**Hand-over after the visit: welding robot, 2 m reach**

The customer is a specialist maker of welding equipment that sells through regional dealers. Their buyers are job shops that weld trailer frames and farm machinery. They want a six-axis arc welding robot on its own pedestal, complete with wire feeder and torch. Volume is 400 a year.

- Reach: 2 m from the swing axis to the wrist's bend axis. Swing 300° in all. It should also turn over backwards to a second table.
- Load: 6 kg at the tool face, its centre up to 100 mm ahead and 70 mm aside.
- Joint speeds, first to last: 195, 197, 205, 385, 375 and 624°/s.
- Repeats within ±0.2 mm.
- Fixture tables 700 mm high stand close by, and the turning body must pass over them.
- Foot within 600 × 600 mm; at most 420 kg complete.
- Welding: 350 A at 60% duty, 1.2 mm wire at up to 20 m/min, M6 contact tips, gas by 6 mm hose.
- Tool face: ISO 9409-1-40-4-M6.
- The controller is bought in. It holds the 200 V servo drivers and connects by two size 24 B plugs.
- Spatter, fume and grinding dust, 5 to 40 °C. ISO 10218-1 applies.
- Dealers' fitters carry hand tools. A torch neck must be changed without teaching the programs again, and a torch that hits a clamp must stop the robot.
- Factory cost: 15,000 euros without controller and welding source.

Their shop prints, moulds, turns, mills, cuts gears, bends sheet, welds and paints. Foundries, forges, extruders, heat treaters, a gear grinder, and drive and electronics suppliers are close at hand.

# The design

**Two metres of arm, and what it weighs**

Reach comes first, because it sets every torque. I put the shoulder 200 mm ahead of the swing axis, make the upper arm 740 and the forearm 1,050, and set the forearm 140 off the elbow axis. Stretched out, that gives 200 + 740 + √(1,050² + 140²) = 1,999 mm.

My mass estimates are 34 kg for the upper arm, 41 for the elbow with the feeder, 13 for the forearm, 5 for the wrist and 6 of load. Level and stretched, the shoulder holds (34 × 0.37 + 41 × 0.74 + 13 × 1.25 + 5 × 1.8 + 6 × 2.06) × 9.81, about 790 N m. The elbow holds some 200 N m from the forearm, wrist and load, against 320 rated.

A push rod from an elbow motor at the shoulder would take 11.8 kg of motor and reducer off the elbow, worth 86 N m. But the rod stands where the forearm must pass when the robot turns over backwards. So the elbow motor stays at the elbow, and the upper arm lies wholly on one side. Its inner face is 6 mm from the flank of the elbow housing, and the forearm can fold through 180°. The shoulder drive gives 920 N m rated and 2,000 at the peak, so I need no balancer.

**Cables through a swing of 340°**

A swing motor on its axis would be simplest, but seven lines must cross this joint. Led round the outside, they would wrap round the base. I keep the centre open instead. The 1,600 W motor stands aside and drives a hollow cycloidal reducer through a 30-tooth pinion and a 98-tooth gear: 98/30 × 36.75 = 120 to 1. The lines twist inside a tube of 45 mm bore, clamped below and above it. The wire conduit and the feeder's control cable stay outside, in loose loops.

At full reach I estimate 110 to 130 kg m² about this axis. The peak of 1,500 N m gives at least 11 rad/s², so the arm is at full speed in about 0.3 s.

Shoulder and elbow carry their motors, 2,000 and 1,000 W, in line with cycloidal reducers of 121 and 126 to 1. The reducers bring their own main bearings. The screws' grip carries the torque. At the swing, six M12 at 70 mm radius hold 6 × 70,000 N × 0.15 × 0.07 m = 4,400 N m. Twelve M10 hold about as much at the shoulder. The peaks exceed the reducers' rated 980, 1,000 and 412 N m, so the supplier must confirm the short-time torque.

**A slim forearm and a wrist with its own motors**

The roll motor has a hollow shaft and sits in the elbow housing on a strain wave unit of 80 to 1. That unit carries torque only. A crossed roller ring of 80 × 120 × 16 carries the forearm's tilting moment, about 130 N m at rest and 500 at most.

Bend and twist could be driven from the elbow through nested tubes. I put two 100 W motors just behind the bend axis instead. They add little weight and save two long shafts with their bearings. Belts take the power forward. Twist goes on through a shaft on the bend axis, a mitre pair and a spur pair to a 50 to 1 unit.

The load's lever about the bend axis is √(258² + 90²) = 273 mm, so it needs 6 × 9.81 × 0.273 = 16 N m, and the hand itself adds about 1.5. The drive gives 19. Twist needs 6 × 9.81 × 0.07 = 4.1 N m against 5.4. Roll sees the same 18 N m against 44.

**The wire, and the thick cables**

With the feeder on the floor, the wire would be pushed up the pedestal and along both arms. I mount it on the elbow, where its own weight costs the shoulder about 45 N m. A 40 mm roll at 200 rpm feeds 25 m/min. The feeder's frame is phenolic laminate, because it separates the welding circuit from the motor and the steel bracket.

The power block at the frame's outlet, its lug and the conduit socket at the other end are live as well. To rely on the source being switched off isn't enough, because that can be forgotten. So a printed ABS cover with 3 mm walls encloses the block with its lug, and a turned laminate sleeve is glued over the socket. Two M5 screws hold the cover to the frame. It goes on before the lug, which then comes down beside the block, and a plug closes the port for the lug's screw.

Running the torch cable through the wrist would keep it tidy. That needs larger hollow reducers and bearings for roll and twist, and a fitter would have to open the wrist to change a cable. At 15,000 euros I hang it outside. The price is range: with these cables fitted, the controller must hold roll and twist to about half of ±190° and ±400°.

A pin in a slot clocks the torch neck, and one hand nut holds it, so a new neck points where the old one did. A sprung collision sensor on the tool face opens the stop circuit.

**Metal for 400 a year**

The turret, upper arm, elbow housing, forearm and wrist are hollow and curved. I have them sand cast in A356 and machine the seats, joint faces and places for screws. Die casting would need tools for pieces up to 950 mm long, which 400 a year can't repay. Drafts of 2° and cores follow from the process. The forearm's wall is 6 mm at mid-length, where about 80 N m at rest gives 80,000 / 42,800 = 2 MPa. The foundry sets that wall, not the load. The base stands still and takes the swing stop, so it is ductile iron.

The pedestal is S235 plate, laser cut and welded: an H column 254 square with eight gussets. The top is faced and reamed after welding. A closed column would need a fourth long plate. The turret's covers are bent sheet with foam seals. Hubs, journals and most torch pieces are turned. The swing gears are hobbed and hardened, and their flanks go to the outside grinder. Motors, reducers, bearings, belts, lip seals and O-rings are bought.

**Putting it together and keeping it running**

The reducer and gear go under the turret first, then the base from below, and the whole is set on the pedestal. The swing and shoulder motors, upper arm, elbow, forearm and wrist follow, then torch and feeder. Zero notches mark each axis. The turret's hood lifts off for the swing motor, the battery and its board. The two plugs sit on a sloping panel behind the base.

**Check against the hand-over note**

- Reach: met at the nominal 2 m, 1,999 mm.
- Swing: met by the joint, 340°. The slack of the two outside lines over this swing is to be tested.
- Turning over backwards: met by the joints' ranges. Past 140° of elbow the upper arm pushes the welding lead's slack loop aside, so the lead's wear is to be tested.
- 6 kg at the stated offsets: met at rest, by the torques above. The bend drive has only about 1.5 N m in hand, by an estimated weight that must be checked, so the torch cable's pull must count within the 6 kg. If the buyer refuses that, the bend needs a stronger drive.
- Speeds: to be tested. They ask for 195/6 × 120 = 3,900 rpm at the swing and up to 5,200 at the twist motor, more when bend moves too.
- ±0.2 mm: to be tested. The swing gears' 0.16 mm of backlash gives 0.16/98/36.75 × 2,000 = 0.09 mm at full reach. The reducers' own lost motion comes on top, and their supplier must state it.
- Tables of 700 mm: met by the metal. The turret's lowest metal outside the base is the stop dog, at 968 mm; only cables and the wire conduit hang lower. The conduit and the feeder's control cable reach the floor, so their way past the tables must be laid out before release.
- Foot: met, 530 × 530 mm.
- Mass: met, 367 kg.
- 350 A at 60%: to be tested for heat, on 70 mm² cable and with both of the feeder's covers closed.
- Wire speed: met, 25 m/min.
- M6 tips, 6 mm gas hose and tool face: met.
- Plugs: size 24 B as asked, but plug 1 needs 26 contacts beside earth (18 phases, six brakes, their return, the lamp). The usual insert has 24, so the pin list must be settled with the controller's maker.
- Dust, spatter and 5 to 40 °C: to be tested. Joints have lip seals and O-rings.
- ISO 10218-1: to be tested. The motors of all six axes have brakes.
- Neck change: by hand, and the pin clocks it; the repeat at the wire is to be tested.
- Hand tools: the cap screws take hex keys; changing the other spares on site is to be tried.
- Torch collision: to be tested.
- Cost: not costed; the parts list must be priced first. Sand castings, a plate pedestal and outside cables serve it.

Some weak spots stay open. The feeder's covers also keep heat in, and ABS softens at about 95 °C, so the 350 A test has to run with both closed. Whoever takes off the block's cover or its plug, unscrews the torch cable or the wire conduit, or opens the door over the rolls must still switch the source off first. That too can be forgotten, and interlocks that cut the source aren't in the model yet; they must be added. The swing stop's sleeved pin takes an overrun at teaching speed, but at full speed it bends and is renewed. That is worked out for 650 J; 130 kg m² brings 750, and the motor may still push, so the pin must be recalculated for both. The open column is soft in twist. Even with both ends held flat, 1,500 N m turns it about 0.5 mrad, or 1 mm at full reach, and that must settle before the arc starts. How long it takes is to be measured at full reach, and the controller must wait that long.

design.py (build123d, millimetres) builds the pieces and their assembly, and ends with product, the parts list, where each made piece names the folder of its shop programs. Its other words: bodies: what moves as one, the first standing still; joins: how the copies of a body hold; joints: a tree, each at 0 in the pose drawn; couples: gears, screws, belts and cables; followers: pushed along until they touch; springs: their two ends; cables: drawn only; order: each copy with the way it comes from, and how far; show: about six seconds of the product at work; stands: false if it is held, hung or bolted down; mounted: what a wall, door or bench holds; yearly: how many are made in a year; spec: the ratings, loads, sizes and flows of such a product; drives: what moves each axis; tools: tool points with their payload; unit: two parts of one bought reducer or screw. Part 1 of 6:

FILE: design.py
"""Six-axis arc welding robot of 2 m reach on its pedestal, with wire feeder and torch."""

import math
from collections import namedtuple
from functools import cache

from build123d import *


# An outline is a list of circles (u, v, radius), anticlockwise, with a band drawn round them; a negative radius is a hollow curve.

# Axes
PEDESTAL_H = 800
SHOULDER_X, SHOULDER_Z = 200, 505
UPPER_ARM_L = 740
ELBOW_OFFSET = 140
FOREARM_L = 1050
HAND_OFFSET, HAND_L = 20, 158
POSE = {"swing": -45, "shoulder": 28, "elbow": -0.6, "roll": -15, "bend": 60.5, "twist": 0}
RANGE = {"swing": (-170, 170), "shoulder": (-90, 160), "elbow": (-180, 85), "roll": (-190, 190), "bend": (-110, 130), "twist": (-400, 400)}

# Shop sizes
DRAFT = 2
STOCK = 3  # on the machined faces of large castings
SMALL_STOCK = 2
LEAD = 0.5  # lead-in chamfer
EDGE_BREAK = 0.5  # on the edges of plates that a hand meets
TOOLING_D = 8
PLAY, PILOT_PLAY = 0.04, 0.02  # off a spigot's diameter, and off the h7 pilot of a motor or cycloid; seats over 100 are milled and gauged to H7, not bored
PRESS, SLIP, BOND = 0.01, 0.02, 0.03  # interference of a bearing or dowel, play of one that slides in, and of a bonded one
NIP = 0.5  # by which a seat is shorter than the ring that is clamped in it; the rings come up to 0.1 under their width
SEAL_LEAD = 2.5  # length of the 30 degree lead-in for an O-ring
KEY_W, KEY_L, KEY_SUNK, KEYWAY_DEPTH = 2, 10, 1.2, 1.1  # DIN 6885 A
THIN, MEDIUM, THICK, FOAM = 1.52, 2.28, 4.76, 5  # sheet
PITCH = {3: 0.5, 4: 0.7, 5: 0.8, 6: 1, 8: 1.25, 10: 1.5, 12: 1.75, 14: 2, 16: 2, 20: 2.5, 24: 3}
CLEAR = {3: 3.4, 4: 4.5, 5: 5.5, 6: 6.6, 8: 9, 10: 11, 12: 13.5, 16: 18, 20: 22}
CAP_HEAD = {3: (5.5, 2.5), 4: (7, 3), 5: (8.5, 4), 6: (10, 5), 8: (13, 6), 10: (16, 8), 12: (18, 10), 16: (24, 14), 20: (30, 17)}  # ISO 4762: head, key

CLINCH = {4: (5.4, 7.9), 5: (6.4, 8.7)}  # self-clinching nuts: hole, body

# Servo motors: flange square, pilot, bolt circle, screw, flange, lengths of stator, brake and encoder, shaft, key, bore
Motor = namedtuple("Motor", "watts side pilot pilot_h pcd screw flange stator brake encoder shaft shaft_l key bore grams")
SWING_MOTOR = Motor(1600, 130, 110, 4.5, 145, 8, 12, 100, 30, 34, 22, 55, 8, 0, 8200)
SHOULDER_MOTOR = Motor(2000, 130, 110, 4.5, 145, 8, 12, 112, 30, 34, 22, 55, 8, 0, 9500)
ELBOW_MOTOR = Motor(1000, 100, 95, 3, 115, 8, 10, 105, 28, 30, 19, 55, 6, 0, 5500)
ROLL_MOTOR = Motor(250, 60, 50, 3, 70, 4, 7, 62, 24, 18, 22, 20, 3, 16, 1500)
WRIST_MOTOR = Motor(100, 40, 30, 2.5, 46, 4, 6, 46, 19, 15, 8, 22.5, KEY_W, 0, 620)
MOTOR_COLLAR = 6  # behind a hollow shaft
MAIN_MOTORS = (SWING_MOTOR, SHOULDER_MOTOR, ELBOW_MOTOR)  # their shafts are tapped for a draw bolt
SHAFT_SHOULDER, END_WASHER = (28, 6), (CLEAR[6], 28, 3)  # on the swing motor: they clamp the pinion between them

# Cycloidal reducers: flange, body, lengths behind and before the seat, bolt circle, output and its screws, bore
Cycloid = namedtuple("Cycloid", "ratio rated od body flange back front pcd count screw out out_screw groups group bore grams")
SWING_REDUCER = Cycloid(36.75, 980, 250, 210, 18, 12, 60, 232, 9, 10, 180, 12, 6, ((70, 30),), 72, 19500)
SHOULDER_REDUCER = Cycloid(121, 1000, 204, 170, 22, 28, 50, 188, 12, 8, 146, 10, 3, ((60, -5), (60, 15), (60, 35), (38, 15)), 36, 13900)
ELBOW_REDUCER = Cycloid(126, 412, 159, 130, 18, 23, 42, 146, 12, 6, 112, 8, 4, ((46, 3), (46, 27), (30, 15)), 36, 6300)
MOTOR_WALL = 24  # from a reducer's back to its motor's flange
INPUT_HUB, O_RING_Z, FACE_SEAL_H = 35, -5, 1.5
INPUT_SEAL, TUBE_SEAL, GUIDE_SEAL = (INPUT_HUB, 52, 7), (50, 65, 8), (14, 24, 7)  # DIN 3760
JOURNAL_SEAL, CROSS_SEAL = (28, 37, 4), (8, 14, 4)  # they close the gearbox of axis 6
CORD, CORD_GROOVE = 1.5, (2, 1.1)  # O-rings of the wrist; their grooves' width and depth
SEALING_RING, DRAIN_RING = (6.2, 10, 1), (10.2, 16, 1)  # DIN 7603, under the grease screws
PIN_D, PIN_L, PIN_HOLE_DEPTH = 10, 24, 13  # the diamond pin that clocks a cycloid's output
PIN_HEAD_L, PIN_HEAD_UNDER = {4: 6.5, 10: 12}, 0.03  # a diamond pin's head: its length by the diameter, and its undersize
PIN_LAND, PIN_WAIST = 0.2, 0.8  # shares of the diameter
DRAW_BOLT, DRAW_THREAD_L, DRAW_BOLT_SEAT = 6, 16, 11  # holds an input gear on its motor's shaft

# Strain wave units, sized like the cycloids; those of the wrist have a crossed roller bearing
Wave = namedtuple("Wave", "size ratio rated od body flange front pcd count screw out out_pcd out_count out_screw grams")
ROLL_REDUCER = Wave(25, 80, 63, 110, 90, 9, 13, 102, 8, 5, 76, 58, 8, 5, 1500)
BEND_REDUCER = Wave(17, 80, 22, 78, 62, 12, 23, 70, 6, 3, 52, 26, 8, 4, 940)
TWIST_REDUCER = Wave(14, 50, 5.4, 76, 50, 6, 42, 67, 4, 4, 40, 15, 4, 4, 420)
ROLL_REDUCER_BACK = 26

# Ball bearings, and the crossed roller ring 8016: bore, outside, width, outside of the inner ring
BEARINGS = {"688": (8, 16, 5, 10.6), "6805": (25, 37, 7, 28.8), "6812": (60, 78, 10, 65.6), "6200": (10, 30, 9, 16.4), "8016": (80, 120, 16, 98)}

# Pedestal
FOOT_W, FOOT_T, ANCHOR_SQUARE = 530, 19.05, 460
TOP_PLATE, TOP_T = 19.05, 18  # as cut, and faced after welding
COLUMN_W, COLUMN_T = 254, 15.88
COLUMN_H = PEDESTAL_H - FOOT_T - TOP_T
GUSSET_W, GUSSET_H, GUSSET_TIP, GUSSET_T, GUSSET_X = 100, 310, 14, 12.7, 70
TIE_MOUNT, TIE_MOUNT_AT = 28, (-10, -105)
PEDESTAL_EARTH, LUG_T = (-85, 590), 1  # on the web

# Base
BASE_W, BASE_T, BASE_BOLTS = 360, 24, 310
BASE_R, BASE_H, BASE_WELL_R, BASE_ROOM_R = 141, 186, 129, 124
TURRET_Z = 190
DECK_Z, DECK_UNDER = TURRET_Z - SWING_REDUCER.front, 110
DECK_D = SWING_REDUCER.body + 4  # the deck is milled wider than the reducer's case, which turns 3 above it
REAR_X, REAR_W, REAR_H = -BASE_W / 2, 196, 165
# Swing stop. A steel dog, let into the turret, meets a sleeved pin in the base at 171 degrees either way. The sleeve takes an overrun at teaching speed.
# At full speed, reach and load (112 kg m2, 650 J) the ductile pin bends by 30 degrees over its socket, with about 35 kN and 19 mm of stroke, and is then renewed
STOP_R = 160
STOP_PIN_D, STOP_SOCKET_Z, STOP_ROOM, STOP_SLEEVE = 26, (104, 135), (50, 76), (22, 30, 20)
DOG_L, DOG_W, DOG_X, DOG_Z, DOG_SCREW_SEAT = 34, 20, STOP_R - 2, (168, 224), 6.5
STOP_SCREW, SHOULDER_STOP_SCREW = 16, 20
BUFFER_D = {STOP_SCREW: 32, SHOULDER_STOP_SCREW: 50}
BASE_WASHER = (17, 30, 3)  # ISO 7089
DRAIN_R, DRAIN_X, DRAIN_Z = 52, 135, 120
TUBE_D, TUBE_BORE, TUBE_TOP, TUBE_FLANGE, TUBE_PCD = 50, 45, 278, (82, 5), 68

# The seven lines through axis 1 are clamped in the base and in the turret, and twist over the 480 between: x, y and diameter in the bundle
BUNDLE = {"welding": (-4, 13, 15), "gas": (-16, 4, 6), "arm": (11, -10, 11), "shoulder": (15, 3, 8), "swing": (-13, -9, 8), "signals": (0, -2, 9), "earth": (-2, -16, 4)}
BUNDLE_W, BUNDLE_SCREWS, BASE_CLAMP_AT, TURRET_CLAMP_AT = 46, 68, (-130, 90), (-31, 400)  # the seats' x and z

# Connector box
BOX_W, BOX_H, BOX_D, BOX_LIP, BOX_Z = 200, 140, 116, 16, 26
PLUG_Y, TERMINAL_Y = (-62, -4), 58
PLUG_L, PLUG_W, PLUG_H, SOCKET_H, SOCKET_SCREWS = 120, 43, 74, 28, (130, 32)  # heavy-duty connector, size 24 B

# Turret
DRUM_R, PAD_Z, DOME_Z = 145, 262, 304
CHEEK_Y, CHEEK_BACK = -72, -30
CHEEK = [(95, 255, 20), (190, 324, -72), (SHOULDER_X, SHOULDER_Z, 102), (230, 200, 392), (-126, 271, 30)]
BUTTRESS = [(116, 258, 13), (210, 324, -76), (190, 416, 16), (126, 442, 8), (118, 408, -20), (204, 322, 100), (62, 322, -41), (72, 252, 8)]
BUTTRESS_Y, BUTTRESS_LEAN, BUTTRESS_EDGE = (-60, 20), 4, 4
HUB_R, HUB_BACK, MOTOR_WELL_R = 108, 14, 90
SHOULDER_SEAT_Y = -100
SWING_MODULE, CENTRE_TEETH, PINION_TEETH, SWING_BACKLASH = 2, 98, 30, 0.16
SWING_MOTOR_ANGLE = 135
CENTRE_GEAR_Z, CENTRE_GEAR_W, CENTRE_GEAR_PCD, CEILING_Z = 211, 18, 86, 236
COVER_X, COVER_Y, COVER_Z = (-276, 46), (-70, 166), (288, 490)
COVER_R, COVER_NOTCH_X = 12, -43
FLOOR_FOLD_X, FLOOR_SLOPE = -218, 25
BULKHEAD_X, BULKHEAD_Z, BULKHEAD_PORT = 41.9, (270, 484), (44, 336)
BULKHEAD_LEADS = {"arm": (1, -9, 11), "shoulder": (-6, 8, 8), "arm signals": (10, 0, 8), "shoulder signals": (5, 11, 5), "earth": (-10, -3, 4)}  # y, z and diameter in the grommet
EYE_AT = (-64, -50)
SHOULDER_STOP_R, SHOULDER_STOP_ANGLE = 146, 265
COVER_PORTS, PORT_D, HARNESS_D = [(-12, 318), (-12, 372), (-12, 426)], 36, 28  # y, z
GLAND_D, GLAND_PITCH, GLAND_H, LINE_D = 37, 1.588, 39, 22  # cable gland PG29, its dome inside the cover
TRAY_Y, TRAY_SCREW_X, BATTERY_Z, BATTERY_SCREWS = (22, 122), -188, 440, 70
BOARD_W, BOARD_H, BOARD_T, BOARD_HOLES, BOARD_Z, STANDOFF_D, STANDOFF_H = 80, 50, 1.6, (72, 42), 385, 4.2, 10
BOARD_PLUGS = {"battery": (24, 13), "controller": (-18, -13), "swing": (-22, 13), "shoulder": (-5, 13), "arm": (16, -13)}

# Upper arm
ARM = [(0, 0, 119), (92, 178, -80), (636, 385, -660), (72, 608, -60), (0, UPPER_ARM_L, 88), (820, 325, 1000)]
ARM_INNER_Y, ARM_PARTING_Y, ARM_CROWN = -78, -135, (-205, 280, 3200)  # the crown: its outermost y, where, its radius
ARM_EDGE, ARM_WALL = 17, 9
SHOULDER_FLOOR_Y, ELBOW_FLOOR_Y = -180, -160
SHOULDER_SCOOP = [(0, -12, 104), (-66, 172, 34)]
ELBOW_SCOOP = [(6, UPPER_ARM_L + 14, 80), (-68, 632, 24)]
SHOULDER_DIP, ELBOW_DIP, DIP_DEPTH = [(-80, 100, 12), (-6, 124, 12), (-66, 172, 24)], [(-68, 632, 14), (-46, 660, 7), (-68, 682, 7)], 12  # at the scoops' tips
ARM_NOTCH = (-125, 77)
SHOULDER_RELIEF, ELBOW_RELIEF = [(0, 0, 126), (-200, -70, 40)], [(0, UPPER_ARM_L, 96), (-170, 770, 30)]
SADDLES = [(-90, 280, 12), (-98, 420, -5), (-74, 548, -20)]  # x, z, lean
SADDLE_W, SADDLE_H, SADDLE_B, SADDLE_SCREWS = 56, 56, 14, 78
SADDLE_WAYS = [(13, 43, LINE_D), (-13, 43, LINE_D), (0, 19, HARNESS_D)]  # across, height, cable
CABLE_GRIP, INSERT_SQUEEZE = 1, 2  # by which a hole in rubber is under its cable, and an insert is higher than its saddle
TIE_BITE = 0.5  # of a cable tie into a sheath
SHOULDER_OVERRUN, ELBOW_OVERRUN = 2, 1  # from the end of the range to the buffer

# Elbow housing
ELBOW_BOX = [(212, 112, 16), (212, 196, 16), (160, 182, 30), (-98, 103, 16)]
ELBOW_BELLY = [(0, 0, 102), (184, 18, 36), (204, 130, 20), (150, 150, 20), (-90, 92, 20), (-66, 30, 42)]
ELBOW_ROOM = [(176, 18, 22), (178, 188, 14), (158, 178, 24), (-58, 98, 12), (0, 0, -89), (108, -20, 16)]
ELBOW_HALF_W, BELLY_HALF_W, ELBOW_SEAT_Y, ELBOW_WELL_R, ELBOW_NOSE_X = 72, 66, -94, 71, 230
ELBOW_WINDOW = [(122, 40, 16), (172, 40, 16), (172, 156, 16), (122, 146, 16)]
LAMP_AT, GLAND_AT, ELBOW_STOP_AT = (147, 162), (172, 26), (128, 44)
FEEDER_AT, FEEDER_TILT = (-20, 152), 20
ROLL_SEAT_X, ROLL_BEARING_X = 198, ELBOW_NOSE_X - BEARINGS["8016"][2]
WELL_PORT, WELL_PORT_SIZE = (80, 30, 20), (44, 36, 10)  # from the elbow motor's well to the roll drive
WELL_LEADS = [(7, 80, 30, 8, -1, 0.6, 0), (4, 80, 32, 22, -1, 0.6, 0), (4, 80, 22, 32, -1, 0, 0)]  # cable, place, way

# Forearm
HUB_X, HUB_D = (239, 252), 140
TUBE_X = (HUB_X[1], 815)
TUBE_SKIN = [(270, 68), (320, 60.5), (380, 55), (480, 52), (620, 52), (720, 49.5), (765, 48.5), (800, 51.5)]  # x, radius
TUBE_ROOM = [(300, 42), (350, 47), (480, 46), (620, 46), (725, 43), (750, 31)]
ROOT_SCREWS, ROOT_FLANGE, TIP_SCREW_R, TIP_FLANGE, TUBE_CLOCK = (58, 11), 17, 43, 12, 45
ROOT_SPIGOT, TIP_SPIGOT, FLUTE_L = 90, 68, 130
WRIST_CABLE_D, WRIST_CABLE_END_X = 8, TUBE_X[1] + 5  # its jacket ends just beyond the gland
WRIST_GLAND_D, WRIST_GLAND_PITCH, WRIST_GLAND_THREAD_L = 16, 1.5, 8  # cable gland M16 x 1.5, EN 62444
GLAND_WELL_D, GLAND_WELL_BORE, GLAND_WELL_Z = 48, 42, -22  # in the centring ring, with room for a socket spanner

# Wrist
CARRIER_X = TUBE_X[1] - FOREARM_L
CARRIER = [(0, 0, 47), (-50, 22, 30), (-200, 27, 20), (-200, -27, 20), (-50, -22, 30)]
CARRIER_NEAR, CARRIER_FAR, FORK_HALF_W, THROAT_X = 42, 54, 32.5, -80  # the far cheek holds the bend reducer
BEND_SEAT_Y = 46
BEND_OUTPUT_Y = BEND_SEAT_Y - BEND_REDUCER.front
PULLEY_TEETH, BELT_PITCH, BEND_BELT, TWIST_BELT, PULLEY_L = 24, 3, 297, 396, 14.5
PULLEY_Y, BEND_PULLEY_Y = (side + 8 for side in (CARRIER_NEAR, CARRIER_FAR))
COVER_SKIRT = [(0, 0, 45), (-50, 22, 28), (-160, 0, 42), (-50, -22, 28)]
COVER_HUMP = [(0, 0, 43), (-46, 51, -20), (-164, 0, 31), (-46, -51, -20)]
COVER_SCREWS = [(x, side * z) for x, z in ((-137, 38), (-50, 44)) for side in (1, -1)]
SKIRT_H, HUMP_H = 13, 29
BEND_BODY = [(0, 0, 27), (38, -44, -30), (76, 2, 16), (76, 38, 16), (2, 22, 32)]
BEND_HALF_W, BEND_WALL, BEND_FLANGE_X, BEND_FLANGE_D = 31, 7, (84, 102), 78
MITRE_TEETH, TWIST_TEETH, TWIST_MODULE = 20, 25, 0.8
JOURNAL_PILOT, JOURNAL_PCD, JOURNAL_D = 40, 50, 60
TOOL_PCD, TOOL_RECESS, TOOL_SPIGOT, TOOL_SPIGOT_L = 40, 25, 50, 7  # ISO 9409-1-40-4-M6
TOOL_D, TOOL_T = 54, 16

# Torch
SENSOR_D, SENSOR_H, SENSOR_FOOT, SENSOR_STEM, SENSOR_GLAND = 68, 50, 13, (24, 57), (39, 40)
TORCH_X = 62
TORCH_ARM_T, CLAMP_Z, CLAMP_BORE = 24, (138, 176), 40
NECK_D, NECK_WALL, NECK_Z, NECK_R, NECK_ANGLE, NECK_END, NECK_THREAD_L = 15.875, 3.7, (225, 270), 60, 31, 20, 14
JACKET_D, JACKET_WALL, JACKET_Z, SLEEVING_Z = 20.637, 1.2, 240, 235.5
JACKET_BORE = JACKET_D - 2 * JACKET_WALL

# Wire feeder
FEEDER_X, FEEDER_Y, FEEDER_Z = (-112, 48), (-62, -16), (34, 176)
WIRE_Y, WIRE_Z, WIRE_D = -42, 116, 1.2
FEED_ROLL_X, FEED_ROLL_D = -32, 40
FEED_MOTOR_PCD = 50
GROOVE_ANGLE, GROOVE_DEPTH, GROOVE_FLOOR = 40, 1.1, 0.5
WELDING_LUG_T, WELDING_LUG_L, LUG_WASHER, ROLL_SPACER_T = 4, 45, (10.5, 23, 2.5), 1.5
POWER_BLOCK_T, POWER_BLOCK_Y, POWER_BLOCK_Z = 26, (-60, -18), (66, 148)
BLOCK_COVER_X, BLOCK_COVER_Y, BLOCK_COVER_Z, BLOCK_COVER_WALL = (45, 84), (-64.6, 10), (62.5, 151.5), 3
COVER_FOOT_T, LUG_PORT_D = 4, 25
CLIP_T, CLIP_REACH = 2, 20
TORCH_END, FEEDER_END, CONDUIT_END = (25, 30, 24, 12, 6), (38, 320, 27, 16, 1.4), (24, 100, 16, 16, 2)  # cable couplings: diameter, length, tail, thread, mouth
FERRULE = (FEEDER_END[2], 31, 24)
LEVER_PIVOT, LEVER_T, LEVER_OPEN = (14, 134), 9.8, 22
TENSION_PIVOT, TENSION_SEAT, TENSION_OPEN, TENSION_L = (-64, 82), 50, 24, 90  # the screw swings off the lever with its spring and knob
CUP_D, CUP_H, CUP_DROP, EYE_SPACER = 9.6, 8, 1, (5.1, 10, 2)
SPRING_D, SPRING_WIRE, SPRING_L, SPRING_FREE = 9.5, 1.6, 18, 24  # 135 N, and 230 N on the wire


# ---------------------------------------------------------------- planes, patterns and outlines

CENTRE = ((0, 0),)
FLIP, HALF_TURN = Rot(180, 0, 0), Rot(0, 0, 180)
UP = (Align.CENTER, Align.CENTER, Align.MIN)
DOWN = (Align.CENTER, Align.CENTER, Align.MAX)


def top(z, x=0, y=0):
    return Plane((x, y, z), x_dir=(1, 0, 0), z_dir=(0, 0, 1))


def under(z, x=0, y=0):
    return Plane((x, y, z), x_dir=(1, 0, 0), z_dir=(0, 0, -1))


def near(y, x=0, z=0):
    return Plane((x, y, z), x_dir=(1, 0, 0), z_dir=(0, -1, 0))


def far(y, x=0, z=0):
    return Plane((x, y, z), x_dir=(1, 0, 0), z_dir=(0, 1, 0))


def front(x, y=0, z=0):
    return Plane((x, y, z), x_dir=(0, 0, 1), z_dir=(1, 0, 0))


def rear(x, y=0, z=0):
    return Plane((x, y, z), x_dir=(0, 0, 1), z_dir=(-1, 0, 0))


def polar(r, angle):
    return r * math.cos(math.radians(angle)), r * math.sin(math.radians(angle))


def ring(pcd, count, start=0):
    return [polar(pcd / 2, start + 360 * k / count) for k in range(count)]


def corners(w, h, u=0, v=0):
    return [(u + a * w / 2, v + b * h / 2) for a, b in ((1, -1), (1, 1), (-1, 1), (-1, -1))]


def oblong(w, h, r, u=0, v=0):
    return [(*p, r) for p in corners(w - 2 * r, h - 2 * r, u, v)]


def between(u, v, r=0):
    """The rectangle over two ranges."""
    return oblong(u[1] - u[0], v[1] - v[0], r, sum(u) / 2, sum(v) / 2)


def grown(circles, by):
    return [(u, v, r + by) for u, v, r in circles]


def flipped(circles):
    """The same outline, seen from the other side."""
    return [(u, -v, r) for u, v, r in reversed(circles)]


def mirrored(spots):
    return [(u, -v) for u, v in spots]


def band(circles):
    """The face inside an outline: arcs, and the tangents between them."""
    if len(circles) == 1:
        return Face(Wire.make_circle(circles[0][2], top(0, *circles[0][:2])))
    pairs = list(zip(circles, circles[1:] + circles[:1]))
    normals = [math.atan2(b[1] - a[1], b[0] - a[0]) - math.acos((a[2] - b[2]) / math.dist(a[:2], b[:2])) for a, b in pairs]
    on = lambda c, t: (c[0] + c[2] * math.cos(t), c[1] + c[2] * math.sin(t))
    edges = []
    for k, (a, b) in enumerate(pairs):
        sweep = (normals[k] - normals[k - 1]) % math.tau - (math.tau if a[2] < 0 else 0)
        if a[2]:
            edges.append(Edge.make_three_point_arc(*(on(a, normals[k - 1] + f * sweep) for f in (0, 0.5, 1))))
        edges.append(Edge.make_line(on(a, normals[k]), on(b, normals[k])))
    return Face(Wire(edges))


def prism(plane, circles, height):
    return Solid.extrude(plane * band(circles), plane.z_dir * height)


def drafted(plane, circles, height, edge=0, draft=DRAFT):
    """An outline that rises from the plane (or sinks) with draft, its far edge rounded."""
    end = plane.offset(height)
    inset = abs(height) * math.tan(math.radians(draft))
    solid = Solid.make_loft([(plane * band(circles)).outer_wire(), (end * band(grown(circles, -inset))).outer_wire()], ruled=True)
    cap = min(solid.faces(), key=lambda f: abs(end.to_local_coords(f.center()).Z))
    return solid.fillet(edge, cap.edges()) if edge else solid


def slab(circles, y_near, y_far, parting=0, edge=0):
    """A cast body across y, drafted both ways from its parting."""
    return drafted(near(parting), circles, parting - y_near, edge).fuse(drafted(near(parting), circles, parting - y_far, edge))


def turned(profile, plane=Plane.XY):
    """The profile (radius, height), revolved about the plane's normal."""
    return Solid.revolve(plane * Face(Wire.make_polygon([(r, 0, z) for r, z in profile])), 360, Axis(plane.origin, plane.z_dir))


def blended(a, b, radius):
    """Two bodies as one, with a fillet where they meet."""
    joined = a.fuse(b).clean().solids()[0]
    return joined.fillet(radius, new_edges(a, b, combined=joined))


def ridged(solid, u0, u1, v0, v1):
    """A round body that lies in the parting: its flat ends get their draft."""
    return (solid & slab(oblong(u1 - u0, v1 - v0, 5, (u0 + u1) / 2, (v0 + v1) / 2), -100, 100)).solids()[0]


def steps(*points):
    """A lathe profile from corners (diameter, height); a third number breaks that corner."""
    profile = []
    for k, (d, z, *size) in enumerate(points):
        if not size:
            profile.append((d / 2, z))
            continue
        for other in (points[k - 1], points[(k + 1) % len(points)]):
            f = size[0] / math.hypot((other[0] - d) / 2, other[1] - z)
            profile.append((d / 2 + f * (other[0] - d) / 2, z + f * (other[1] - z)))
    return profile


def sleeve(bore, od, z0, z1, plane=Plane.XY):
    return turned(steps((bore, z0), (od, z0), (od, z1), (bore, z1)), plane)


# ---------------------------------------------------------------- machined features, each from its plane into the metal

Cut = namedtuple("Cut", "name kind plane spots d depth cored through lead", defaults=(0, False, 0))


def facing(name, plane, circles, stock=STOCK):
    return Cut(name, "face", plane.offset(stock + 1), circles, 0, stock + 1)


def pocket(name, plane, circles, depth):
    return Cut(name, "pocket", plane, circles, 0, depth)


def broken_edge(plane, circles):
    """A chamfer all round a plate's face."""
    return Cut("edge", "edge", plane, circles, 0, EDGE_BREAK)


def groove(plane, circles):
    """The groove of an O-ring, along an outline."""
    return Cut("groove for the O-ring", "groove", plane, circles, 0, CORD_GROOVE[1])


def recess(name, plane, spots, d, depth, cored=0):
    return Cut(name, "recess", plane, spots, d, depth, cored)


def seat(name, plane, d, depth, spots=CENTRE, cored=0, lead=0):
    """A bore of H7 with a lead-in."""
    return Cut(name, "seat", plane, spots, d, depth, cored, lead=lead)


def bearing_seat(plane, name, fit):
    _, od, width, _ = BEARINGS[name]
    return seat(f"seat of bearing {name}", plane, od + fit, width)


def dowel_holes(plane, spots, d, depth, fit):
    return seat("dowel holes", plane, round(d + fit, 2), depth, spots)


def zero_mark(plane, r, angle, depth, width=5):
    """A notch that lines up with its mate when the axis stands at zero"""
    return pocket("zero mark", plane, [(*polar(r + by, angle), width / 2) for by in (0, 8)], depth)


def saddle_seat(screws):
    """The flat under a cable saddle and its insert."""
    return pocket("seat of a saddle", screws.plane.offset(8), oblong(math.dist(*screws.spots) + SADDLE_B + 6, SADDLE_B + 6, 6), 8)


KEY_OUTLINE = [(*p, KEY_W / 2) for p in ring(KEY_L - KEY_W, 2)]


def key_seat(plane):
    return pocket("key seat", plane, KEY_OUTLINE, KEY_SUNK)


def keyway(reach, width, z0, z1):
    return pocket("keyway", top(z1), oblong(reach, width, 0, reach / 2), z1 - z0)


def drilled(name, plane, spots, d, depth):
    return Cut(name, "drill", plane, spots, d, depth)


def tapped(name, plane, spots, d, depth, through=False):
    return Cut(name, "tap", plane, spots, d, depth, through=through)


def tooling(plane, spots, depth):
    """Holes that hold a casting on its fixture, and are plugged afterwards"""
    return drilled("tooling holes", plane, spots, TOOLING_D, depth)


def tap_drill(d):
    return round(d - PITCH[d] + 0.01, 1)


def cutter(cut):
    """The room that one round feature takes."""
    r, z = cut.d / 2, -cut.depth
    if cut.kind == "tap":
        core, end = tap_drill(cut.d) / 2, z - 2 * PITCH[cut.d]
        return turned([(0, 0), (r, 0), (r, z), (core, z), (core, end), (0, end - 0.6 * core)])
    mouth = [(r + cut.lead * math.tan(math.pi / 6), 0), (r, -cut.lead)] if cut.lead else [(r + LEAD, 0), (r, -LEAD)] if cut.kind == "seat" else [(r, 0)]
    return turned([(0, 0), *mouth, (r, z), (0, z - 0.6 * r * (cut.kind == "drill"))])


def machine(cuts):
    """Takes the features out of the part that is being built."""
    for cut in cuts:
        if cut.d:
            add([place * cutter(cut) for place in places(cut)], mode=Mode.SUBTRACT)
        elif cut.kind == "groove":
            outer, inner = (prism(cut.plane, grown(cut.spots, side * CORD_GROOVE[0] / 2), -cut.depth) for side in (1, -1))
            add(outer.cut(inner), mode=Mode.SUBTRACT)
        else:
            add(prism(cut.plane, cut.spots, -cut.depth), mode=Mode.SUBTRACT)


def places(cut, above=0):
    return [cut.plane.location * Pos(u, v, above) for u, v in cut.spots]


def thread(place, d, length, male=False, pitch=None):
    return {"male": male, "d": d, "pitch": pitch or PITCH[d], "from": list(place.position), "to": list((place * Pos(0, 0, -length)).position)}


def threads(cuts):
    return [thread(place, cut.d, cut.depth) for cut in cuts if cut.kind == "tap" for place in places(cut)]


# ---------------------------------------------------------------- base

def output_spots(reducer):
    return [polar(r, angle + 360 * k / reducer.groups) for k in range(reducer.groups) for r, angle in reducer.group]


def pin_spot(reducer):
    """A cycloid's output is centred by its seat and clocked by one diamond pin between two groups of screws; their grip carries the torque."""
    return [polar(reducer.group[0][0], reducer.group[-1][1] + 180 / reducer.groups)]


def output_pin_hole(plane, reducer):
    return dowel_holes(plane, mirrored(pin_spot(reducer)), PIN_D, PIN_HOLE_DEPTH, -PRESS)


def case_spots(reducer):
    return ring(reducer.pcd, reducer.count, 180 / reducer.count)


def face_seal(plane, bore):
    """The counterbore of an O-ring of 2 mm that is squeezed between two faces"""
    return recess("room for the O-ring", plane, CENTRE, bore + 4, FACE_SEAL_H)


SWING_MOTOR_AT = polar(SWING_MODULE * (CENTRE_TEETH + PINION_TEETH) / 2, SWING_MOTOR_ANGLE)
FACE_SEALS = {"Cable tube": face_seal(under(DECK_UNDER), 54), "Swing output": face_seal(top(DECK_Z), 116), "Swing motor": face_seal(top(PAD_Z, *SWING_MOTOR_AT), 112),
              "Shoulder output": face_seal(far(SHOULDER_SEAT_Y - SHOULDER_REDUCER.front), 40), "Elbow output": face_seal(far(ELBOW_SEAT_Y - ELBOW_REDUCER.front, z=UPPER_ARM_L), 40)}
BASE_BOLT_HOLES = recess("mounting holes", top(BASE_T - 1), corners(BASE_BOLTS, BASE_BOLTS), CLEAR[16], BASE_T - 0.5)
DECK_HOLES = drilled("holes for the reducer", under(DECK_UNDER), output_spots(SWING_REDUCER), CLEAR[12], 28)
TUBE_THREADS = tapped("threads for the cable tube", under(DECK_UNDER), ring(TUBE_PCD, 4, 45), 5, 12)
BOX_THREADS = tapped("threads for the connector box", rear(REAR_X, z=BOX_Z + BOX_H / 2), corners(84, 140), 6, 14)
SHELF_THREADS = tapped("threads for the harness shelf", BOX_THREADS.plane, [(18, -30), (18, 30)], 6, 14)
BASE_EARTH = tapped("thread for the earth screw", under(DECK_UNDER), [(-60, 0)], 5, 11)
BASE_TOOLING = tooling(top(DECK_Z + 3 + STOCK), ring(DECK_D + TOOLING_D + 4, 4, 45), 35)
BASE_DOWELS = dowel_holes(under(0), ring(BASE_BOLTS, 2, 90), 12, 14, SLIP)
DECK_SEAT = seat("seat of the reducer", top(DECK_Z + 3), SWING_REDUCER.out, 3)
DECK_PIN_HOLE = output_pin_hole(top(DECK_Z), SWING_REDUCER)
# Grease goes in above the swing reducer, and leaves under it by the gallery inside the O-ring
SWING_DRAIN = tapped("grease outlet", front(DRAIN_X, z=DRAIN_Z), CENTRE, 10, 14)
STOP_SOCKET = seat("socket of the stop pin", top(STOP_SOCKET_Z[1], -STOP_R), STOP_PIN_D, STOP_SOCKET_Z[1] - STOP_SOCKET_Z[0])
BASE_CUTS = [
    facing("mounting face", under(0), oblong(BASE_W + 14, BASE_W + 14, 5), 2 * STOCK),
    recess("underside of the deck", under(DECK_UNDER - STOCK - 1), CENTRE, 170, STOCK + 1),
    DECK_HOLES, TUBE_THREADS, BASE_EARTH, BASE_DOWELS, FACE_SEALS["Cable tube"],
    recess("deck", top(DECK_Z + 3 + STOCK + 1), CENTRE, DECK_D, STOCK + 1),
    DECK_SEAT, FACE_SEALS["Swing output"], DECK_PIN_HOLE, zero_mark(top(BASE_H), BASE_WELL_R + 5, 90, 3),
    drilled("grease way", top(DECK_Z - FACE_SEAL_H), [(DRAIN_R, 0)], tap_drill(10), DECK_Z - DRAIN_Z),
    seat("seat of the cable tube", top(DECK_Z - FACE_SEAL_H), TUBE_D + 2, DECK_Z - DECK_UNDER),
    recess("spot faces", top(BASE_T + 1), BASE_BOLT_HOLES.spots, 32, 2),
    BASE_BOLT_HOLES,
    pocket("room for the stop pin to bend", top(REAR_H, -STOP_R), oblong(*STOP_ROOM, 9, STOP_PIN_D / 2 + 6 - STOP_ROOM[0] / 2), REAR_H - STOP_SOCKET_Z[1]),
    STOP_SOCKET, drilled("vent of the socket", top(STOP_SOCKET_Z[0], -STOP_R), CENTRE, TOOLING_D, 5),
    facing("connector face", rear(REAR_X, z=REAR_H / 2), oblong(REAR_H + 10, BASE_W + 10, 5), 6),
    BOX_THREADS, SHELF_THREADS,
    recess("spot face for the outlet", SWING_DRAIN.plane.offset(4), CENTRE, 18, 4),
    drilled("grease way", SWING_DRAIN.plane, CENTRE, tap_drill(10), DRAIN_X - DRAIN_R), SWING_DRAIN,
]


@cache
def base_skin():
    with BuildPart() as drum:
        with BuildSketch(Plane.XZ) as section:
            Polygon((0, 5), (BASE_R + 26, 5), (BASE_R + 25, BASE_T - 1), (BASE_R, BASE_T + 2), (BASE_R - 5, BASE_H), (BASE_WELL_R, BASE_H),
                    (BASE_WELL_R - 3, DECK_Z + 3 + STOCK), (0, DECK_Z + 3 + STOCK), align=None)
            fillet([v for v in section.vertices() if abs(v.X - BASE_R) < 0.1], 16)
            fillet([v for v in section.vertices() if abs(v.X - BASE_WELL_R + 3) < 0.1], 6)
        revolve(axis=Axis.Z)
    with BuildPart() as skin:
        add(drafted(top(-STOCK), oblong(BASE_W, BASE_W, 14), BASE_T + STOCK, 3))
        add(drum.part)
        add(drafted(top(-STOCK), oblong(104, REAR_W, 14, REAR_X + 46.5), REAR_H + STOCK, 8, 1.1).cut(prism(top(DECK_UNDER), [(0, 0, BASE_WELL_R + 3)], 80)))
    return skin.part


@cache
def base_core(prints=30):
    """The room under the deck and the cable way to the rear"""
    with BuildPart() as core:
        add(drafted(top(-STOCK), [(0, 0, BASE_ROOM_R)], DECK_UNDER, 14))
        add(drafted(top(-STOCK), [(0, 0, BASE_ROOM_R)], -prints))
        add(prism(rear(-90, z=70), oblong(60, 116, 16), -REAR_X - 90 + prints))
    return core.part


@cache
def make_base():
    with BuildPart() as base:
        add(base_skin())
        add(base_core(), mode=Mode.SUBTRACT)
        machine([BASE_TOOLING, *BASE_CUTS])
    return base.part


# ---------------------------------------------------------------- turret

SWING_SEAT = Plane(Rot(0, 0, SWING_MOTOR_ANGLE) * under(TURRET_Z).location)
SHOULDER_SEAT = near(SHOULDER_SEAT_Y, SHOULDER_X, SHOULDER_Z)
ELBOW_SEAT = near(ELBOW_SEAT_Y)
Drive = namedtuple("Drive", "case motor grease datum cuts")


def drive_cuts(plane, reducer, motor, well_r):
    """A cycloid's seat on the near side of a wall, and its motor's on the far side. Both run true to the bored shaft hole within 0.01,
    so with the play of the two pilots the input gear is 0.03 off the reducer's axis at most"""
    back = far(plane.origin.Y + reducer.back + MOTOR_WALL, plane.origin.X, plane.origin.Z)
    case = tapped("threads for the reducer", plane, case_spots(reducer), reducer.screw, 2 * reducer.screw + 4)
    flange = tapped("threads for the motor", back, ring(motor.pcd, 4, 45), motor.screw, 15)
    grease = tapped("grease inlet", back, [(0, -motor.side / 2 - 8)], 6, MOTOR_WALL)
    datum = seat("shaft hole", plane.offset(-reducer.back - 2 - INPUT_SEAL[2]), 44, MOTOR_WALL - 4)
    return Drive(case, flange, grease, datum, [
        facing("face for the reducer", plane, [(0, 0, reducer.od / 2 + 10)]),
        seat("seat of the reducer", plane, reducer.body, reducer.back + 2, cored=reducer.body - 4 * STOCK, lead=SEAL_LEAD),
        seat("seat of the lip seal", plane.offset(-reducer.back - 2), *INPUT_SEAL[1:]),
        datum, case,
        recess("face for the motor", back.offset(STOCK + 5), CENTRE, 2 * well_r - 3, STOCK + 5),
        seat("pilot of the motor", back, motor.pilot, 5),
        flange, grease])


def reducer_well(plane, reducer):
    return drafted(plane.offset(STOCK + 1), [(0, 0, reducer.body / 2 - STOCK)], -reducer.back - 3, 3)


SHOULDER_DRIVE = drive_cuts(SHOULDER_SEAT, SHOULDER_REDUCER, SHOULDER_MOTOR, MOTOR_WELL_R)
SWING_CASE_THREADS = tapped("threads for the swing reducer", SWING_SEAT, case_spots(SWING_REDUCER), 10, 20)
SWING_MOTOR_THREADS = tapped("threads for the swing motor", top(PAD_Z, *SWING_MOTOR_AT), ring(SWING_MOTOR.pcd, 4, 45), 8, 16)
SWING_GREASE = tapped("grease inlet", top(PAD_Z), [(-10, 76)], 6, 12)
TRAY_THREADS = tapped("threads for the tray", top(PAD_Z), [(TRAY_SCREW_X, TRAY_Y[0] + 25), (TRAY_SCREW_X, TRAY_Y[1] - 25)], 6, 14)
BUNDLE_THREADS = tapped("threads for the harness clamp", far(CHEEK_BACK - SMALL_STOCK, *TURRET_CLAMP_AT), ring(BUNDLE_SCREWS, 2), 5, 11)
TURRET_EARTH = tapped("threads for the earth screws", far(CHEEK_BACK - SMALL_STOCK, -18, 456), ring(28, 2, 180), 5, 11)
HOOD_THREADS = tapped("threads for the hood", far(COVER_Y[1], SWING_MOTOR_AT[0], 240), [(-35, 0), (35, 0)], 5, 12)
SHOULDER_STOP = tapped("thread for the stop screw", near(CHEEK_Y - 3, SHOULDER_X, SHOULDER_Z), [polar(SHOULDER_STOP_R, SHOULDER_STOP_ANGLE)], SHOULDER_STOP_SCREW, 44, through=True)
BULKHEAD_THREADS = tapped("threads for the bulkhead", far(CHEEK_BACK), mirrored([(24, 380), (24, 430)]), 6, 14)
EYE_THREAD = tapped("thread for the eye bolt", top(COVER_Z[1] - THIN), [EYE_AT], 12, 22)
HARNESS_HOLE = recess("harness hole", near(CHEEK_Y + 1), [(84, 322)], PORT_D, 43)
CABLE_HOLE = seat("cable hole", under(CEILING_Z + 20), 56, 14)  # the swing motor's pilot is placed from it
DOG_POCKET = pocket("pocket for the stop dog", under(TURRET_Z, DOG_X), oblong(DOG_L, DOG_W, 6), DOG_Z[1] - TURRET_Z)
DOG_THREAD = tapped("thread for the stop dog", under(DOG_Z[1], DOG_X), CENTRE, 6, 12)
TURRET_TOOLING = tooling(near(CHEEK_Y), [(-80, 340), (40, 460), (112, 378)], 43)
DRUM_TOOLING = tooling(under(TURRET_Z), mirrored([polar(SWING_REDUCER.pcd / 2, angle) for angle in (15, 55, 175)]), 79)
TURRET_CUTS = [
    facing("face for the swing reducer", under(TURRET_Z), oblong(364, 330, 5, 7, -12), 7),
    seat("seat of the swing reducer", under(TURRET_Z), SWING_REDUCER.body, CEILING_Z - TURRET_Z, cored=SWING_REDUCER.body - 4 * STOCK, lead=SEAL_LEAD),
    bearing_seat(under(CEILING_Z), "6812", BOND),
    recess("relief behind the bearing", under(CEILING_Z + 10), CENTRE, 72, 2),
    seat("seat of the tube's seal", under(CEILING_Z + 12), *TUBE_SEAL[1:]),
    CABLE_HOLE, SWING_CASE_THREADS, DOG_POCKET, DOG_THREAD, DRUM_TOOLING, zero_mark(under(TURRET_Z), DRUM_R - 2, -90, 5),
    *SHOULDER_DRIVE.cuts, zero_mark(SHOULDER_SEAT, HUB_R - 3, 0, 8),
    recess("spot face for the bush", HARNESS_HOLE.plane.offset(2), HARNESS_HOLE.spots, 44, 2), HARNESS_HOLE,
    recess("spot face for the buffer", SHOULDER_STOP.plane.offset(3), SHOULDER_STOP.spots, 54, 3), SHOULDER_STOP,
    HOOD_THREADS, BULKHEAD_THREADS, saddle_seat(BUNDLE_THREADS), BUNDLE_THREADS,
    pocket("bare face for the earth lugs", TURRET_EARTH.plane.offset(3), oblong(46, 32, 6, 0, 7), 3), TURRET_EARTH,
    pocket("seat of the eye bolt", EYE_THREAD.plane.offset(5), oblong(46, 46, 9, *EYE_AT), 5), EYE_THREAD,
    pocket("pad for the swing motor and the tray", top(PAD_Z + 8), oblong(220, 158, 9, -105, 97), 8),
    FACE_SEALS["Swing motor"],
    seat("pilot of the swing motor", top(PAD_Z - FACE_SEAL_H, *SWING_MOTOR_AT), SWING_MOTOR.pilot, 5 - FACE_SEAL_H),
    recess("room for the pinion", top(PAD_Z - 5, *SWING_MOTOR_AT), CENTRE, 70, 53), recess("room for the draw bolt", top(PAD_Z - 58, *SWING_MOTOR_AT), CENTRE, END_WASHER[1] + 4, 9),
    SWING_MOTOR_THREADS, TRAY_THREADS,
    drilled("grease way", SWING_GREASE.plane, SWING_GREASE.spots, tap_drill(6), 28), SWING_GREASE,
]


def buttress():
    """A rib from the deck to the shoulder's hub carries the arm's side load past the harness hole"""
    back = far(BUTTRESS_Y[1], z=PAD_Z).rotated((BUTTRESS_LEAN, 0, 0))
    with BuildPart() as rib:
        add(slab(BUTTRESS, BUTTRESS_Y[0], BUTTRESS_Y[1] + 2 * BUTTRESS_EDGE, CHEEK_BACK - 9, BUTTRESS_EDGE))
        split(bisect_by=back, keep=Keep.BOTTOM)
        fillet(rib.faces().filter_by(back).edges(), BUTTRESS_EDGE)
    return rib.part


@cache
def turret_skin():
    foot, deck = TURRET_Z - 6, PAD_Z + 6
    with BuildPart() as drum:
        with BuildSketch(Plane.XZ):
            with BuildLine():
                Polyline((0, DOME_Z), (0, foot), (DRUM_R, foot), (DRUM_R, PAD_Z - 14))
                Spline((DRUM_R, PAD_Z - 14), (DRUM_R - 22, PAD_Z + 16), (0, DOME_Z), tangents=((0, 1), (-1, 0)))
            make_face()
        revolve(axis=Axis.Z)
        add(prism(front(-160), [(deck, -CHEEK_BACK + 2, 0), (deck - 3, -170, 0), (320, -170, 0), (320, -CHEEK_BACK + 2, 0)], 320), mode=Mode.SUBTRACT)
        add(prism(front(-160), [(foot + 0.2, 0, 0), (foot + 3.2, 160, 0), (170, 160, 0), (170, -160, 0), (foot + 3.2, -160, 0)], 320), mode=Mode.SUBTRACT)
    with BuildPart() as skin:
        add(blended(drum.part, buttress(), BUTTRESS_EDGE))
        add(blended(slab(CHEEK, CHEEK_Y, CHEEK_BACK, CHEEK_BACK - 9, 8), slab([(SHOULDER_X, SHOULDER_Z, HUB_R)], SHOULDER_SEAT_Y - STOCK, HUB_BACK, edge=2.5), 4))
        add(drafted(near(0), oblong(150, 82, 12, SWING_MOTOR_AT[0], 225), -COVER_Y[1], 2, 1))  # lobe for the swing motor
        add(drafted(near(0), oblong(90, 30, 8, -160, PAD_Z - 11), -TRAY_Y[1] - 4, 3, 1))
        add(drafted(near(0), oblong(80, 24, 8, COVER_X[1] - 36, PAD_Z - 7), -COVER_Y[1] + 1, 2, 1))  # ledge under the bulkhead
        add(drafted(near(-DRUM_R + 25), oblong(60, 18, 4, 12, PAD_Z - 12), 27, 1.5))  # pad on the drum
        add(slab(oblong(34, 70, 4, EYE_AT[0], COVER_Z[1] - 33), EYE_AT[1] - 15, CHEEK_BACK - 1, CHEEK_BACK - 9, 2))  # boss for the eye bolt
        add(slab(oblong(62, 56, 8, STOP_R - 7, TURRET_Z + 24), -36, 36, edge=5))  # lug for the stop dog
        add(Pos(SHOULDER_X, 0, SHOULDER_Z) * slab([(*SHOULDER_STOP.spots[0], 28), (-30, -76, 52)], CHEEK_Y + 0.5, CHEEK_BACK - 2, CHEEK_BACK - 10, 2))  # lug for the buffer
        add(drafted(SHOULDER_STOP.plane.offset(-8), [(*SHOULDER_STOP.spots[0], 24)], 10.5))
        add(reducer_well(SHOULDER_SEAT, SHOULDER_REDUCER), mode=Mode.SUBTRACT)
        add(drafted(far(HUB_BACK + 1, SHOULDER_X, SHOULDER_Z), [(0, 0, MOTOR_WELL_R + 2)], SHOULDER_DRIVE.motor.plane.origin.Y + STOCK - HUB_BACK - 1, 4), mode=Mode.SUBTRACT)
    return skin.part


@cache
def turret_core(prints=40):
    """The room of the centre gear and pinion, and a pocket under the motor's lobe"""
    foot, height = top(TURRET_Z - prints), CEILING_Z - STOCK - TURRET_Z + prints
    with BuildPart() as core:
        add(drafted(near(0), oblong(116, 2 * prints, 5, -96, TURRET_Z - 5), -152, draft=1))
        split(bisect_by=top(TURRET_Z - STOCK), keep=Keep.BOTTOM)
        add(drafted(foot, [(0, 0, SWING_REDUCER.body / 2 - 1.5)], height, 3))
        add(drafted(top(CENTRE_GEAR_Z - 3), [(*SWING_MOTOR_AT, 31), (*polar(60, SWING_MOTOR_ANGLE), 8)], CEILING_Z - CENTRE_GEAR_Z - 1, 3))
        add(drafted(foot, [(-142, 32, 9), (*SWING_MOTOR_AT, -42), (-52, 141, 9), (-142, 141, 9)], height, 3, 1))
    return core.part


@cache
def make_turret():
    with BuildPart() as turret:
        add(turret_skin())
        add(turret_core(), mode=Mode.SUBTRACT)
        machine([TURRET_TOOLING, *TURRET_CUTS])
    return turret.part


# ---------------------------------------------------------------- upper arm

ArmEnd = namedtuple("ArmEnd", "z reducer seat_y floor_y wall relief scoop dip bolt_pocket")
ARM_ENDS = [ArmEnd(0, SHOULDER_REDUCER, SHOULDER_SEAT_Y, SHOULDER_FLOOR_Y, 18, SHOULDER_RELIEF, SHOULDER_SCOOP, SHOULDER_DIP, (36, 74, 27, 13)),
            ArmEnd(UPPER_ARM_L, ELBOW_REDUCER, ELBOW_SEAT_Y, ELBOW_FLOOR_Y, 15, ELBOW_RELIEF, ELBOW_SCOOP, ELBOW_DIP, (29, 54, 22, 10))]


def arm_bolts(end):
    return drilled("holes for the reducer", near(end.seat_y - end.reducer.front - end.wall, z=end.z), output_spots(end.reducer), CLEAR[end.reducer.out_screw], end.wall + 1)


def arm_seat(end):
    return seat("seat of the reducer's output", far(end.seat_y - end.reducer.front + 2, z=end.z), end.reducer.out, 2)


def arm_pin_hole(end):
    return output_pin_hole(far(end.seat_y - end.reducer.front, z=end.z), end.reducer)

def grease_outlet(end):
    """Grease goes in beside the motor and leaves through the arm's hub"""
    return tapped("grease outlet", near(end.floor_y + 2, z=end.z), CENTRE, 6, 12)


def bolt_pocket(end, k=0):
    (inner, outer, spread, r), middle = end.bolt_pocket, end.reducer.group[-1][1] + 360 * k / end.reducer.groups
    return [(*polar(inner, middle), r), (*polar(outer, middle - spread), r), (*polar(outer, middle + spread), r)]


def arm_cuts(end):
    reducer, outlet = end.reducer, grease_outlet(end)
    face = end.seat_y - reducer.front
    return [recess("room of the reducer", far(end.seat_y - 3, z=end.z), CENTRE, reducer.od + 5, reducer.front - 5, reducer.od),
            arm_seat(end), arm_pin_hole(end),
            *[pocket("bolt pocket", near(end.floor_y - 1, z=end.z), bolt_pocket(end, k), face - end.wall - end.floor_y + 1) for k in range(reducer.groups)],
            arm_bolts(end),
            recess("spot face for the outlet", outlet.plane.offset(3), CENTRE, 14, 3), drilled("grease way", outlet.plane, CENTRE, tap_drill(6), face - end.floor_y), outlet]


# Where a buffer lands on the arm: the joint's z, the buffer's circle and angle on it, the way it comes, its diameter, the pad's radius, and the pad's root in the arm
Landing = namedtuple("Landing", "z r angle way d pad root")
LANDINGS = [Landing(0, SHOULDER_STOP_R, SHOULDER_STOP_ANGLE + RANGE["shoulder"][1] + SHOULDER_OVERRUN, 1, BUFFER_D[SHOULDER_STOP_SCREW], 18, (-4, 128, 26)),
            Landing(0, SHOULDER_STOP_R, SHOULDER_STOP_ANGLE + RANGE["shoulder"][0] - SHOULDER_OVERRUN, -1, BUFFER_D[SHOULDER_STOP_SCREW], 16, (-128, 110, 20)),
            Landing(UPPER_ARM_L, math.hypot(*ELBOW_STOP_AT), math.degrees(math.atan2(*ELBOW_STOP_AT[::-1])) - RANGE["elbow"][1] - ELBOW_OVERRUN, -1, BUFFER_D[STOP_SCREW], 16, (-8, 602, 23))]


def beside_buffer(landing, ahead, inward=0):
    x, z = polar(landing.r - inward, landing.angle + landing.way * math.degrees(ahead / landing.r))
    return x, z + landing.z


def stop_pad(landing):
    outline = [(*beside_buffer(landing, landing.d / 2 + 10, 3), landing.pad), landing.root]
    return drafted(near(ARM_PARTING_Y), outline, 16, 12).fuse(drafted(near(ARM_PARTING_Y), outline, ARM_PARTING_Y - ARM_INNER_Y + 0.5, 2))


def buffer_seat(landing):
    return pocket("seat of a buffer", far(ARM_INNER_Y + 1), flipped([(*beside_buffer(landing, ahead), landing.d / 2 + wider) for ahead, wider in ((-1, 1), (-30, 3))]), 21)


def saddle_plane(x, z, lean):
    """A cable saddle's feet lie just under the arm's crown."""
    return Plane(near(ARM_CROWN[0] + round((z - ARM_CROWN[1]) ** 2 / (2 * ARM_CROWN[2])) + 3, x, z).location * Rot(0, 0, lean))


SADDLE_THREADS = [tapped("threads for a saddle", saddle_plane(*s), ring(SADDLE_SCREWS, 2), 5, 11) for s in SADDLES]
UPPER_ARM_TOOLING = tooling(far(ARM_INNER_Y), [(end.scoop[1][0], -end.scoop[1][1]) for end in ARM_ENDS], ARM_INNER_Y - SHOULDER_FLOOR_Y + 1)
ARM_EARTH = tapped("thread for the earth screw", near(SHOULDER_FLOOR_Y + DIP_DEPTH + 2), [(-40, 124)], 5, 11)
UPPER_ARM_CUTS = [*arm_cuts(ARM_ENDS[0]), *arm_cuts(ARM_ENDS[1]), FACE_SEALS["Shoulder output"], FACE_SEALS["Elbow output"],
                  *map(buffer_seat, LANDINGS), recess("spot face for the earth lug", ARM_EARTH.plane.offset(3), ARM_EARTH.spots, 34, 3), ARM_EARTH,
                  zero_mark(far(SHOULDER_SEAT_Y - 3), ARM[0][2] - 2, 0, 7), zero_mark(far(ELBOW_SEAT_Y - 3, z=UPPER_ARM_L), ARM[4][2] - 0.5, -90, 7),
                  recess("notch in the back edge", near(ARM_CROWN[0] + 4), [ARM_NOTCH], 22, 10), *map(saddle_seat, SADDLE_THREADS), *SADDLE_THREADS]


def crowned(circles, wall, edge):
    """The arm's section: flat toward the turret, crowned on the outside."""
    y, z, r = ARM_CROWN
    outer = drafted(near(ARM_PARTING_Y), circles, 80)
    outer = outer & prism(front(-400), [(z, -y - r, r - wall)], 800)
    outer = outer.solids()[0]
    outer = outer.fillet(edge, min(outer.faces(), key=lambda f: f.center().Y).edges())
    return outer.fuse(drafted(near(ARM_PARTING_Y), circles, ARM_PARTING_Y - ARM_INNER_Y + wall, edge - 4))


@cache
def upper_arm_skin():
    with BuildPart() as skin:
        add(crowned(ARM, 0, ARM_EDGE))
        add([stop_pad(landing) for landing in LANDINGS])
        for end in ARM_ENDS:
            add(drafted(near(end.floor_y - 45), grown(end.scoop, 4), -45, 4, 10), mode=Mode.SUBTRACT)
            add(drafted(near(end.floor_y - 1), end.dip, -DIP_DEPTH - 1, 3, 8), mode=Mode.SUBTRACT)
            add(drafted(near(ARM_INNER_Y + 1), end.relief, ARM_INNER_Y + 1 - end.seat_y + 4, 3), mode=Mode.SUBTRACT)
    return skin.part


@cache
def upper_arm_core(prints=50):
    """The hollow between the hubs, which opens into the rooms of both reducers"""
    waist, back = grown([ARM[2], ARM[5]], -ARM_WALL)
    hollow = crowned([(-38, 246, 18), waist, (-28, 566, 18), (-124, 566, 18), back, (-149, 246, 20)], ARM_WALL, 10)
    with BuildPart() as core:
        add(hollow)
        add(slab([(-30, 70, 44), (-112, 250, 48)], -144, -114, ARM_PARTING_Y, 6))
        add(slab([(-20, 694, 30), (-94, 556, 40)], -132, -108, -120, 6))
        add(slab([(-40, 150, 16), (-80, 250, 16), (-144, 250, 16), (-122, 104, 16)], -170, -90, ARM_PARTING_Y, 8))
        for end in ARM_ENDS:
            add(drafted(far(end.seat_y + prints, z=end.z), [(0, 0, end.reducer.od / 2 + 1)], -prints - end.reducer.front + 2 + STOCK, 4, 1))
        add([drafted(Plane(place), [(0, 0, 10)], -17, 3, 8) for cut in SADDLE_THREADS for place in places(cut)], mode=Mode.SUBTRACT)  # bosses
        add(drafted(near(SHOULDER_FLOOR_Y), grown(SHOULDER_DIP, ARM_WALL), -DIP_DEPTH - ARM_WALL, 8, 8), mode=Mode.SUBTRACT)
    return core.part


@cache
def make_upper_arm():
    with BuildPart() as arm:
        add(upper_arm_skin())
        add(upper_arm_core(), mode=Mode.SUBTRACT)
        machine([UPPER_ARM_TOOLING, *UPPER_ARM_CUTS])
    return arm.part


# ---------------------------------------------------------------- elbow housing

FEEDER_PAD = Plane(Pos(FEEDER_AT[0], 0, FEEDER_AT[1]) * Rot(0, -FEEDER_TILT, 0))
ROLL_SEAT = front(ROLL_SEAT_X, z=ELBOW_OFFSET)
ELBOW_DRIVE = drive_cuts(ELBOW_SEAT, ELBOW_REDUCER, ELBOW_MOTOR, ELBOW_WELL_R)
ROLL_CASE_THREADS = tapped("threads for the roll reducer", ROLL_SEAT, case_spots(ROLL_REDUCER), ROLL_REDUCER.screw, 13)
ELBOW_NOSE = front(ELBOW_NOSE_X - NIP, z=ELBOW_OFFSET)
NOSE_THREADS = tapped("threads for the bearing ring", ELBOW_NOSE, ring(129, 12, 15), 4, 15)
ELBOW_EARTH = tapped("thread for the earth screw", ELBOW_DRIVE.motor.plane, mirrored(ELBOW_DRIVE.grease.spots), 5, 11)
LID_THREADS = tapped("threads for the lid", far(ELBOW_HALF_W + 1), [(105, -23), (189, -23), (189, -173), (105, -163)], 5, 11)
ROLL_COVER_SIZE = (66, 104)
ROLL_COVER_THREADS = tapped("threads for the roll drive's cover", top(209.5, 185), corners(46, 84), 4, 8)
FEEDER_THREADS = tapped("threads for the feeder", FEEDER_PAD, corners(110, 56, 10, 10), 8, 15)
LAMP_WALL = 10
LAMP_HOLE = recess("hole for the lamp", near(2 - ELBOW_HALF_W), [LAMP_AT], 22.5, LAMP_WALL + 1)
ELBOW_STOP = tapped("thread for the stop screw", near(-74), [ELBOW_STOP_AT], STOP_SCREW, 31, through=True)
GLAND_HOLE = recess("harness hole", near(-64), [GLAND_AT], PORT_D, 14)
ELBOW_TOOLING = [tooling(plane, [(u, way * v) for u, v in ((106, -20), (30, 112))], 18) for plane, way in ((near(-ELBOW_HALF_W), 1), (far(ELBOW_HALF_W), -1))]
ELBOW_CUTS = [
    *ELBOW_DRIVE.cuts, ELBOW_EARTH, zero_mark(ELBOW_SEAT, ELBOW_REDUCER.od / 2 + 3.5, 90, 8),
    pocket("recess for the rating plate", near(-ELBOW_HALF_W - 1), oblong(34, 28, 3, 73, 132), 3),
    recess("spot face for the bush", GLAND_HOLE.plane.offset(3), GLAND_HOLE.spots, 44, 3), GLAND_HOLE,
    recess("spot face for the lamp", LAMP_HOLE.plane.offset(3), LAMP_HOLE.spots, 34, 3), LAMP_HOLE,
    recess("spot face for the buffer", ELBOW_STOP.plane.offset(3), ELBOW_STOP.spots, 38, 3), ELBOW_STOP,
    facing("face for the lid", LID_THREADS.plane, flipped(grown(ELBOW_WINDOW, 24))), LID_THREADS,
    facing("nose", ELBOW_NOSE, [(0, 0, 76)], 4),
    seat("seat of the roll bearing", ELBOW_NOSE, BEARINGS["8016"][1] + SLIP, BEARINGS["8016"][2] - NIP),
    recess("room for the roll reducer's flange", front(ROLL_BEARING_X, z=ELBOW_OFFSET), CENTRE, ROLL_REDUCER.od + 1, ROLL_BEARING_X - ROLL_SEAT_X, 78),
    seat("seat of the roll reducer", ROLL_SEAT, ROLL_REDUCER.body, 28, cored=78), ROLL_CASE_THREADS, NOSE_THREADS,
    facing("face for the roll drive's cover", ROLL_COVER_THREADS.plane, oblong(86, 150, 5)), ROLL_COVER_THREADS,
    recess("sight hole over the roll motor", ROLL_COVER_THREADS.plane, [(-17, 0)], 20, 10),
    facing("feeder pad", FEEDER_PAD, oblong(160, 150, 5, 10), 4), FEEDER_THREADS,
]
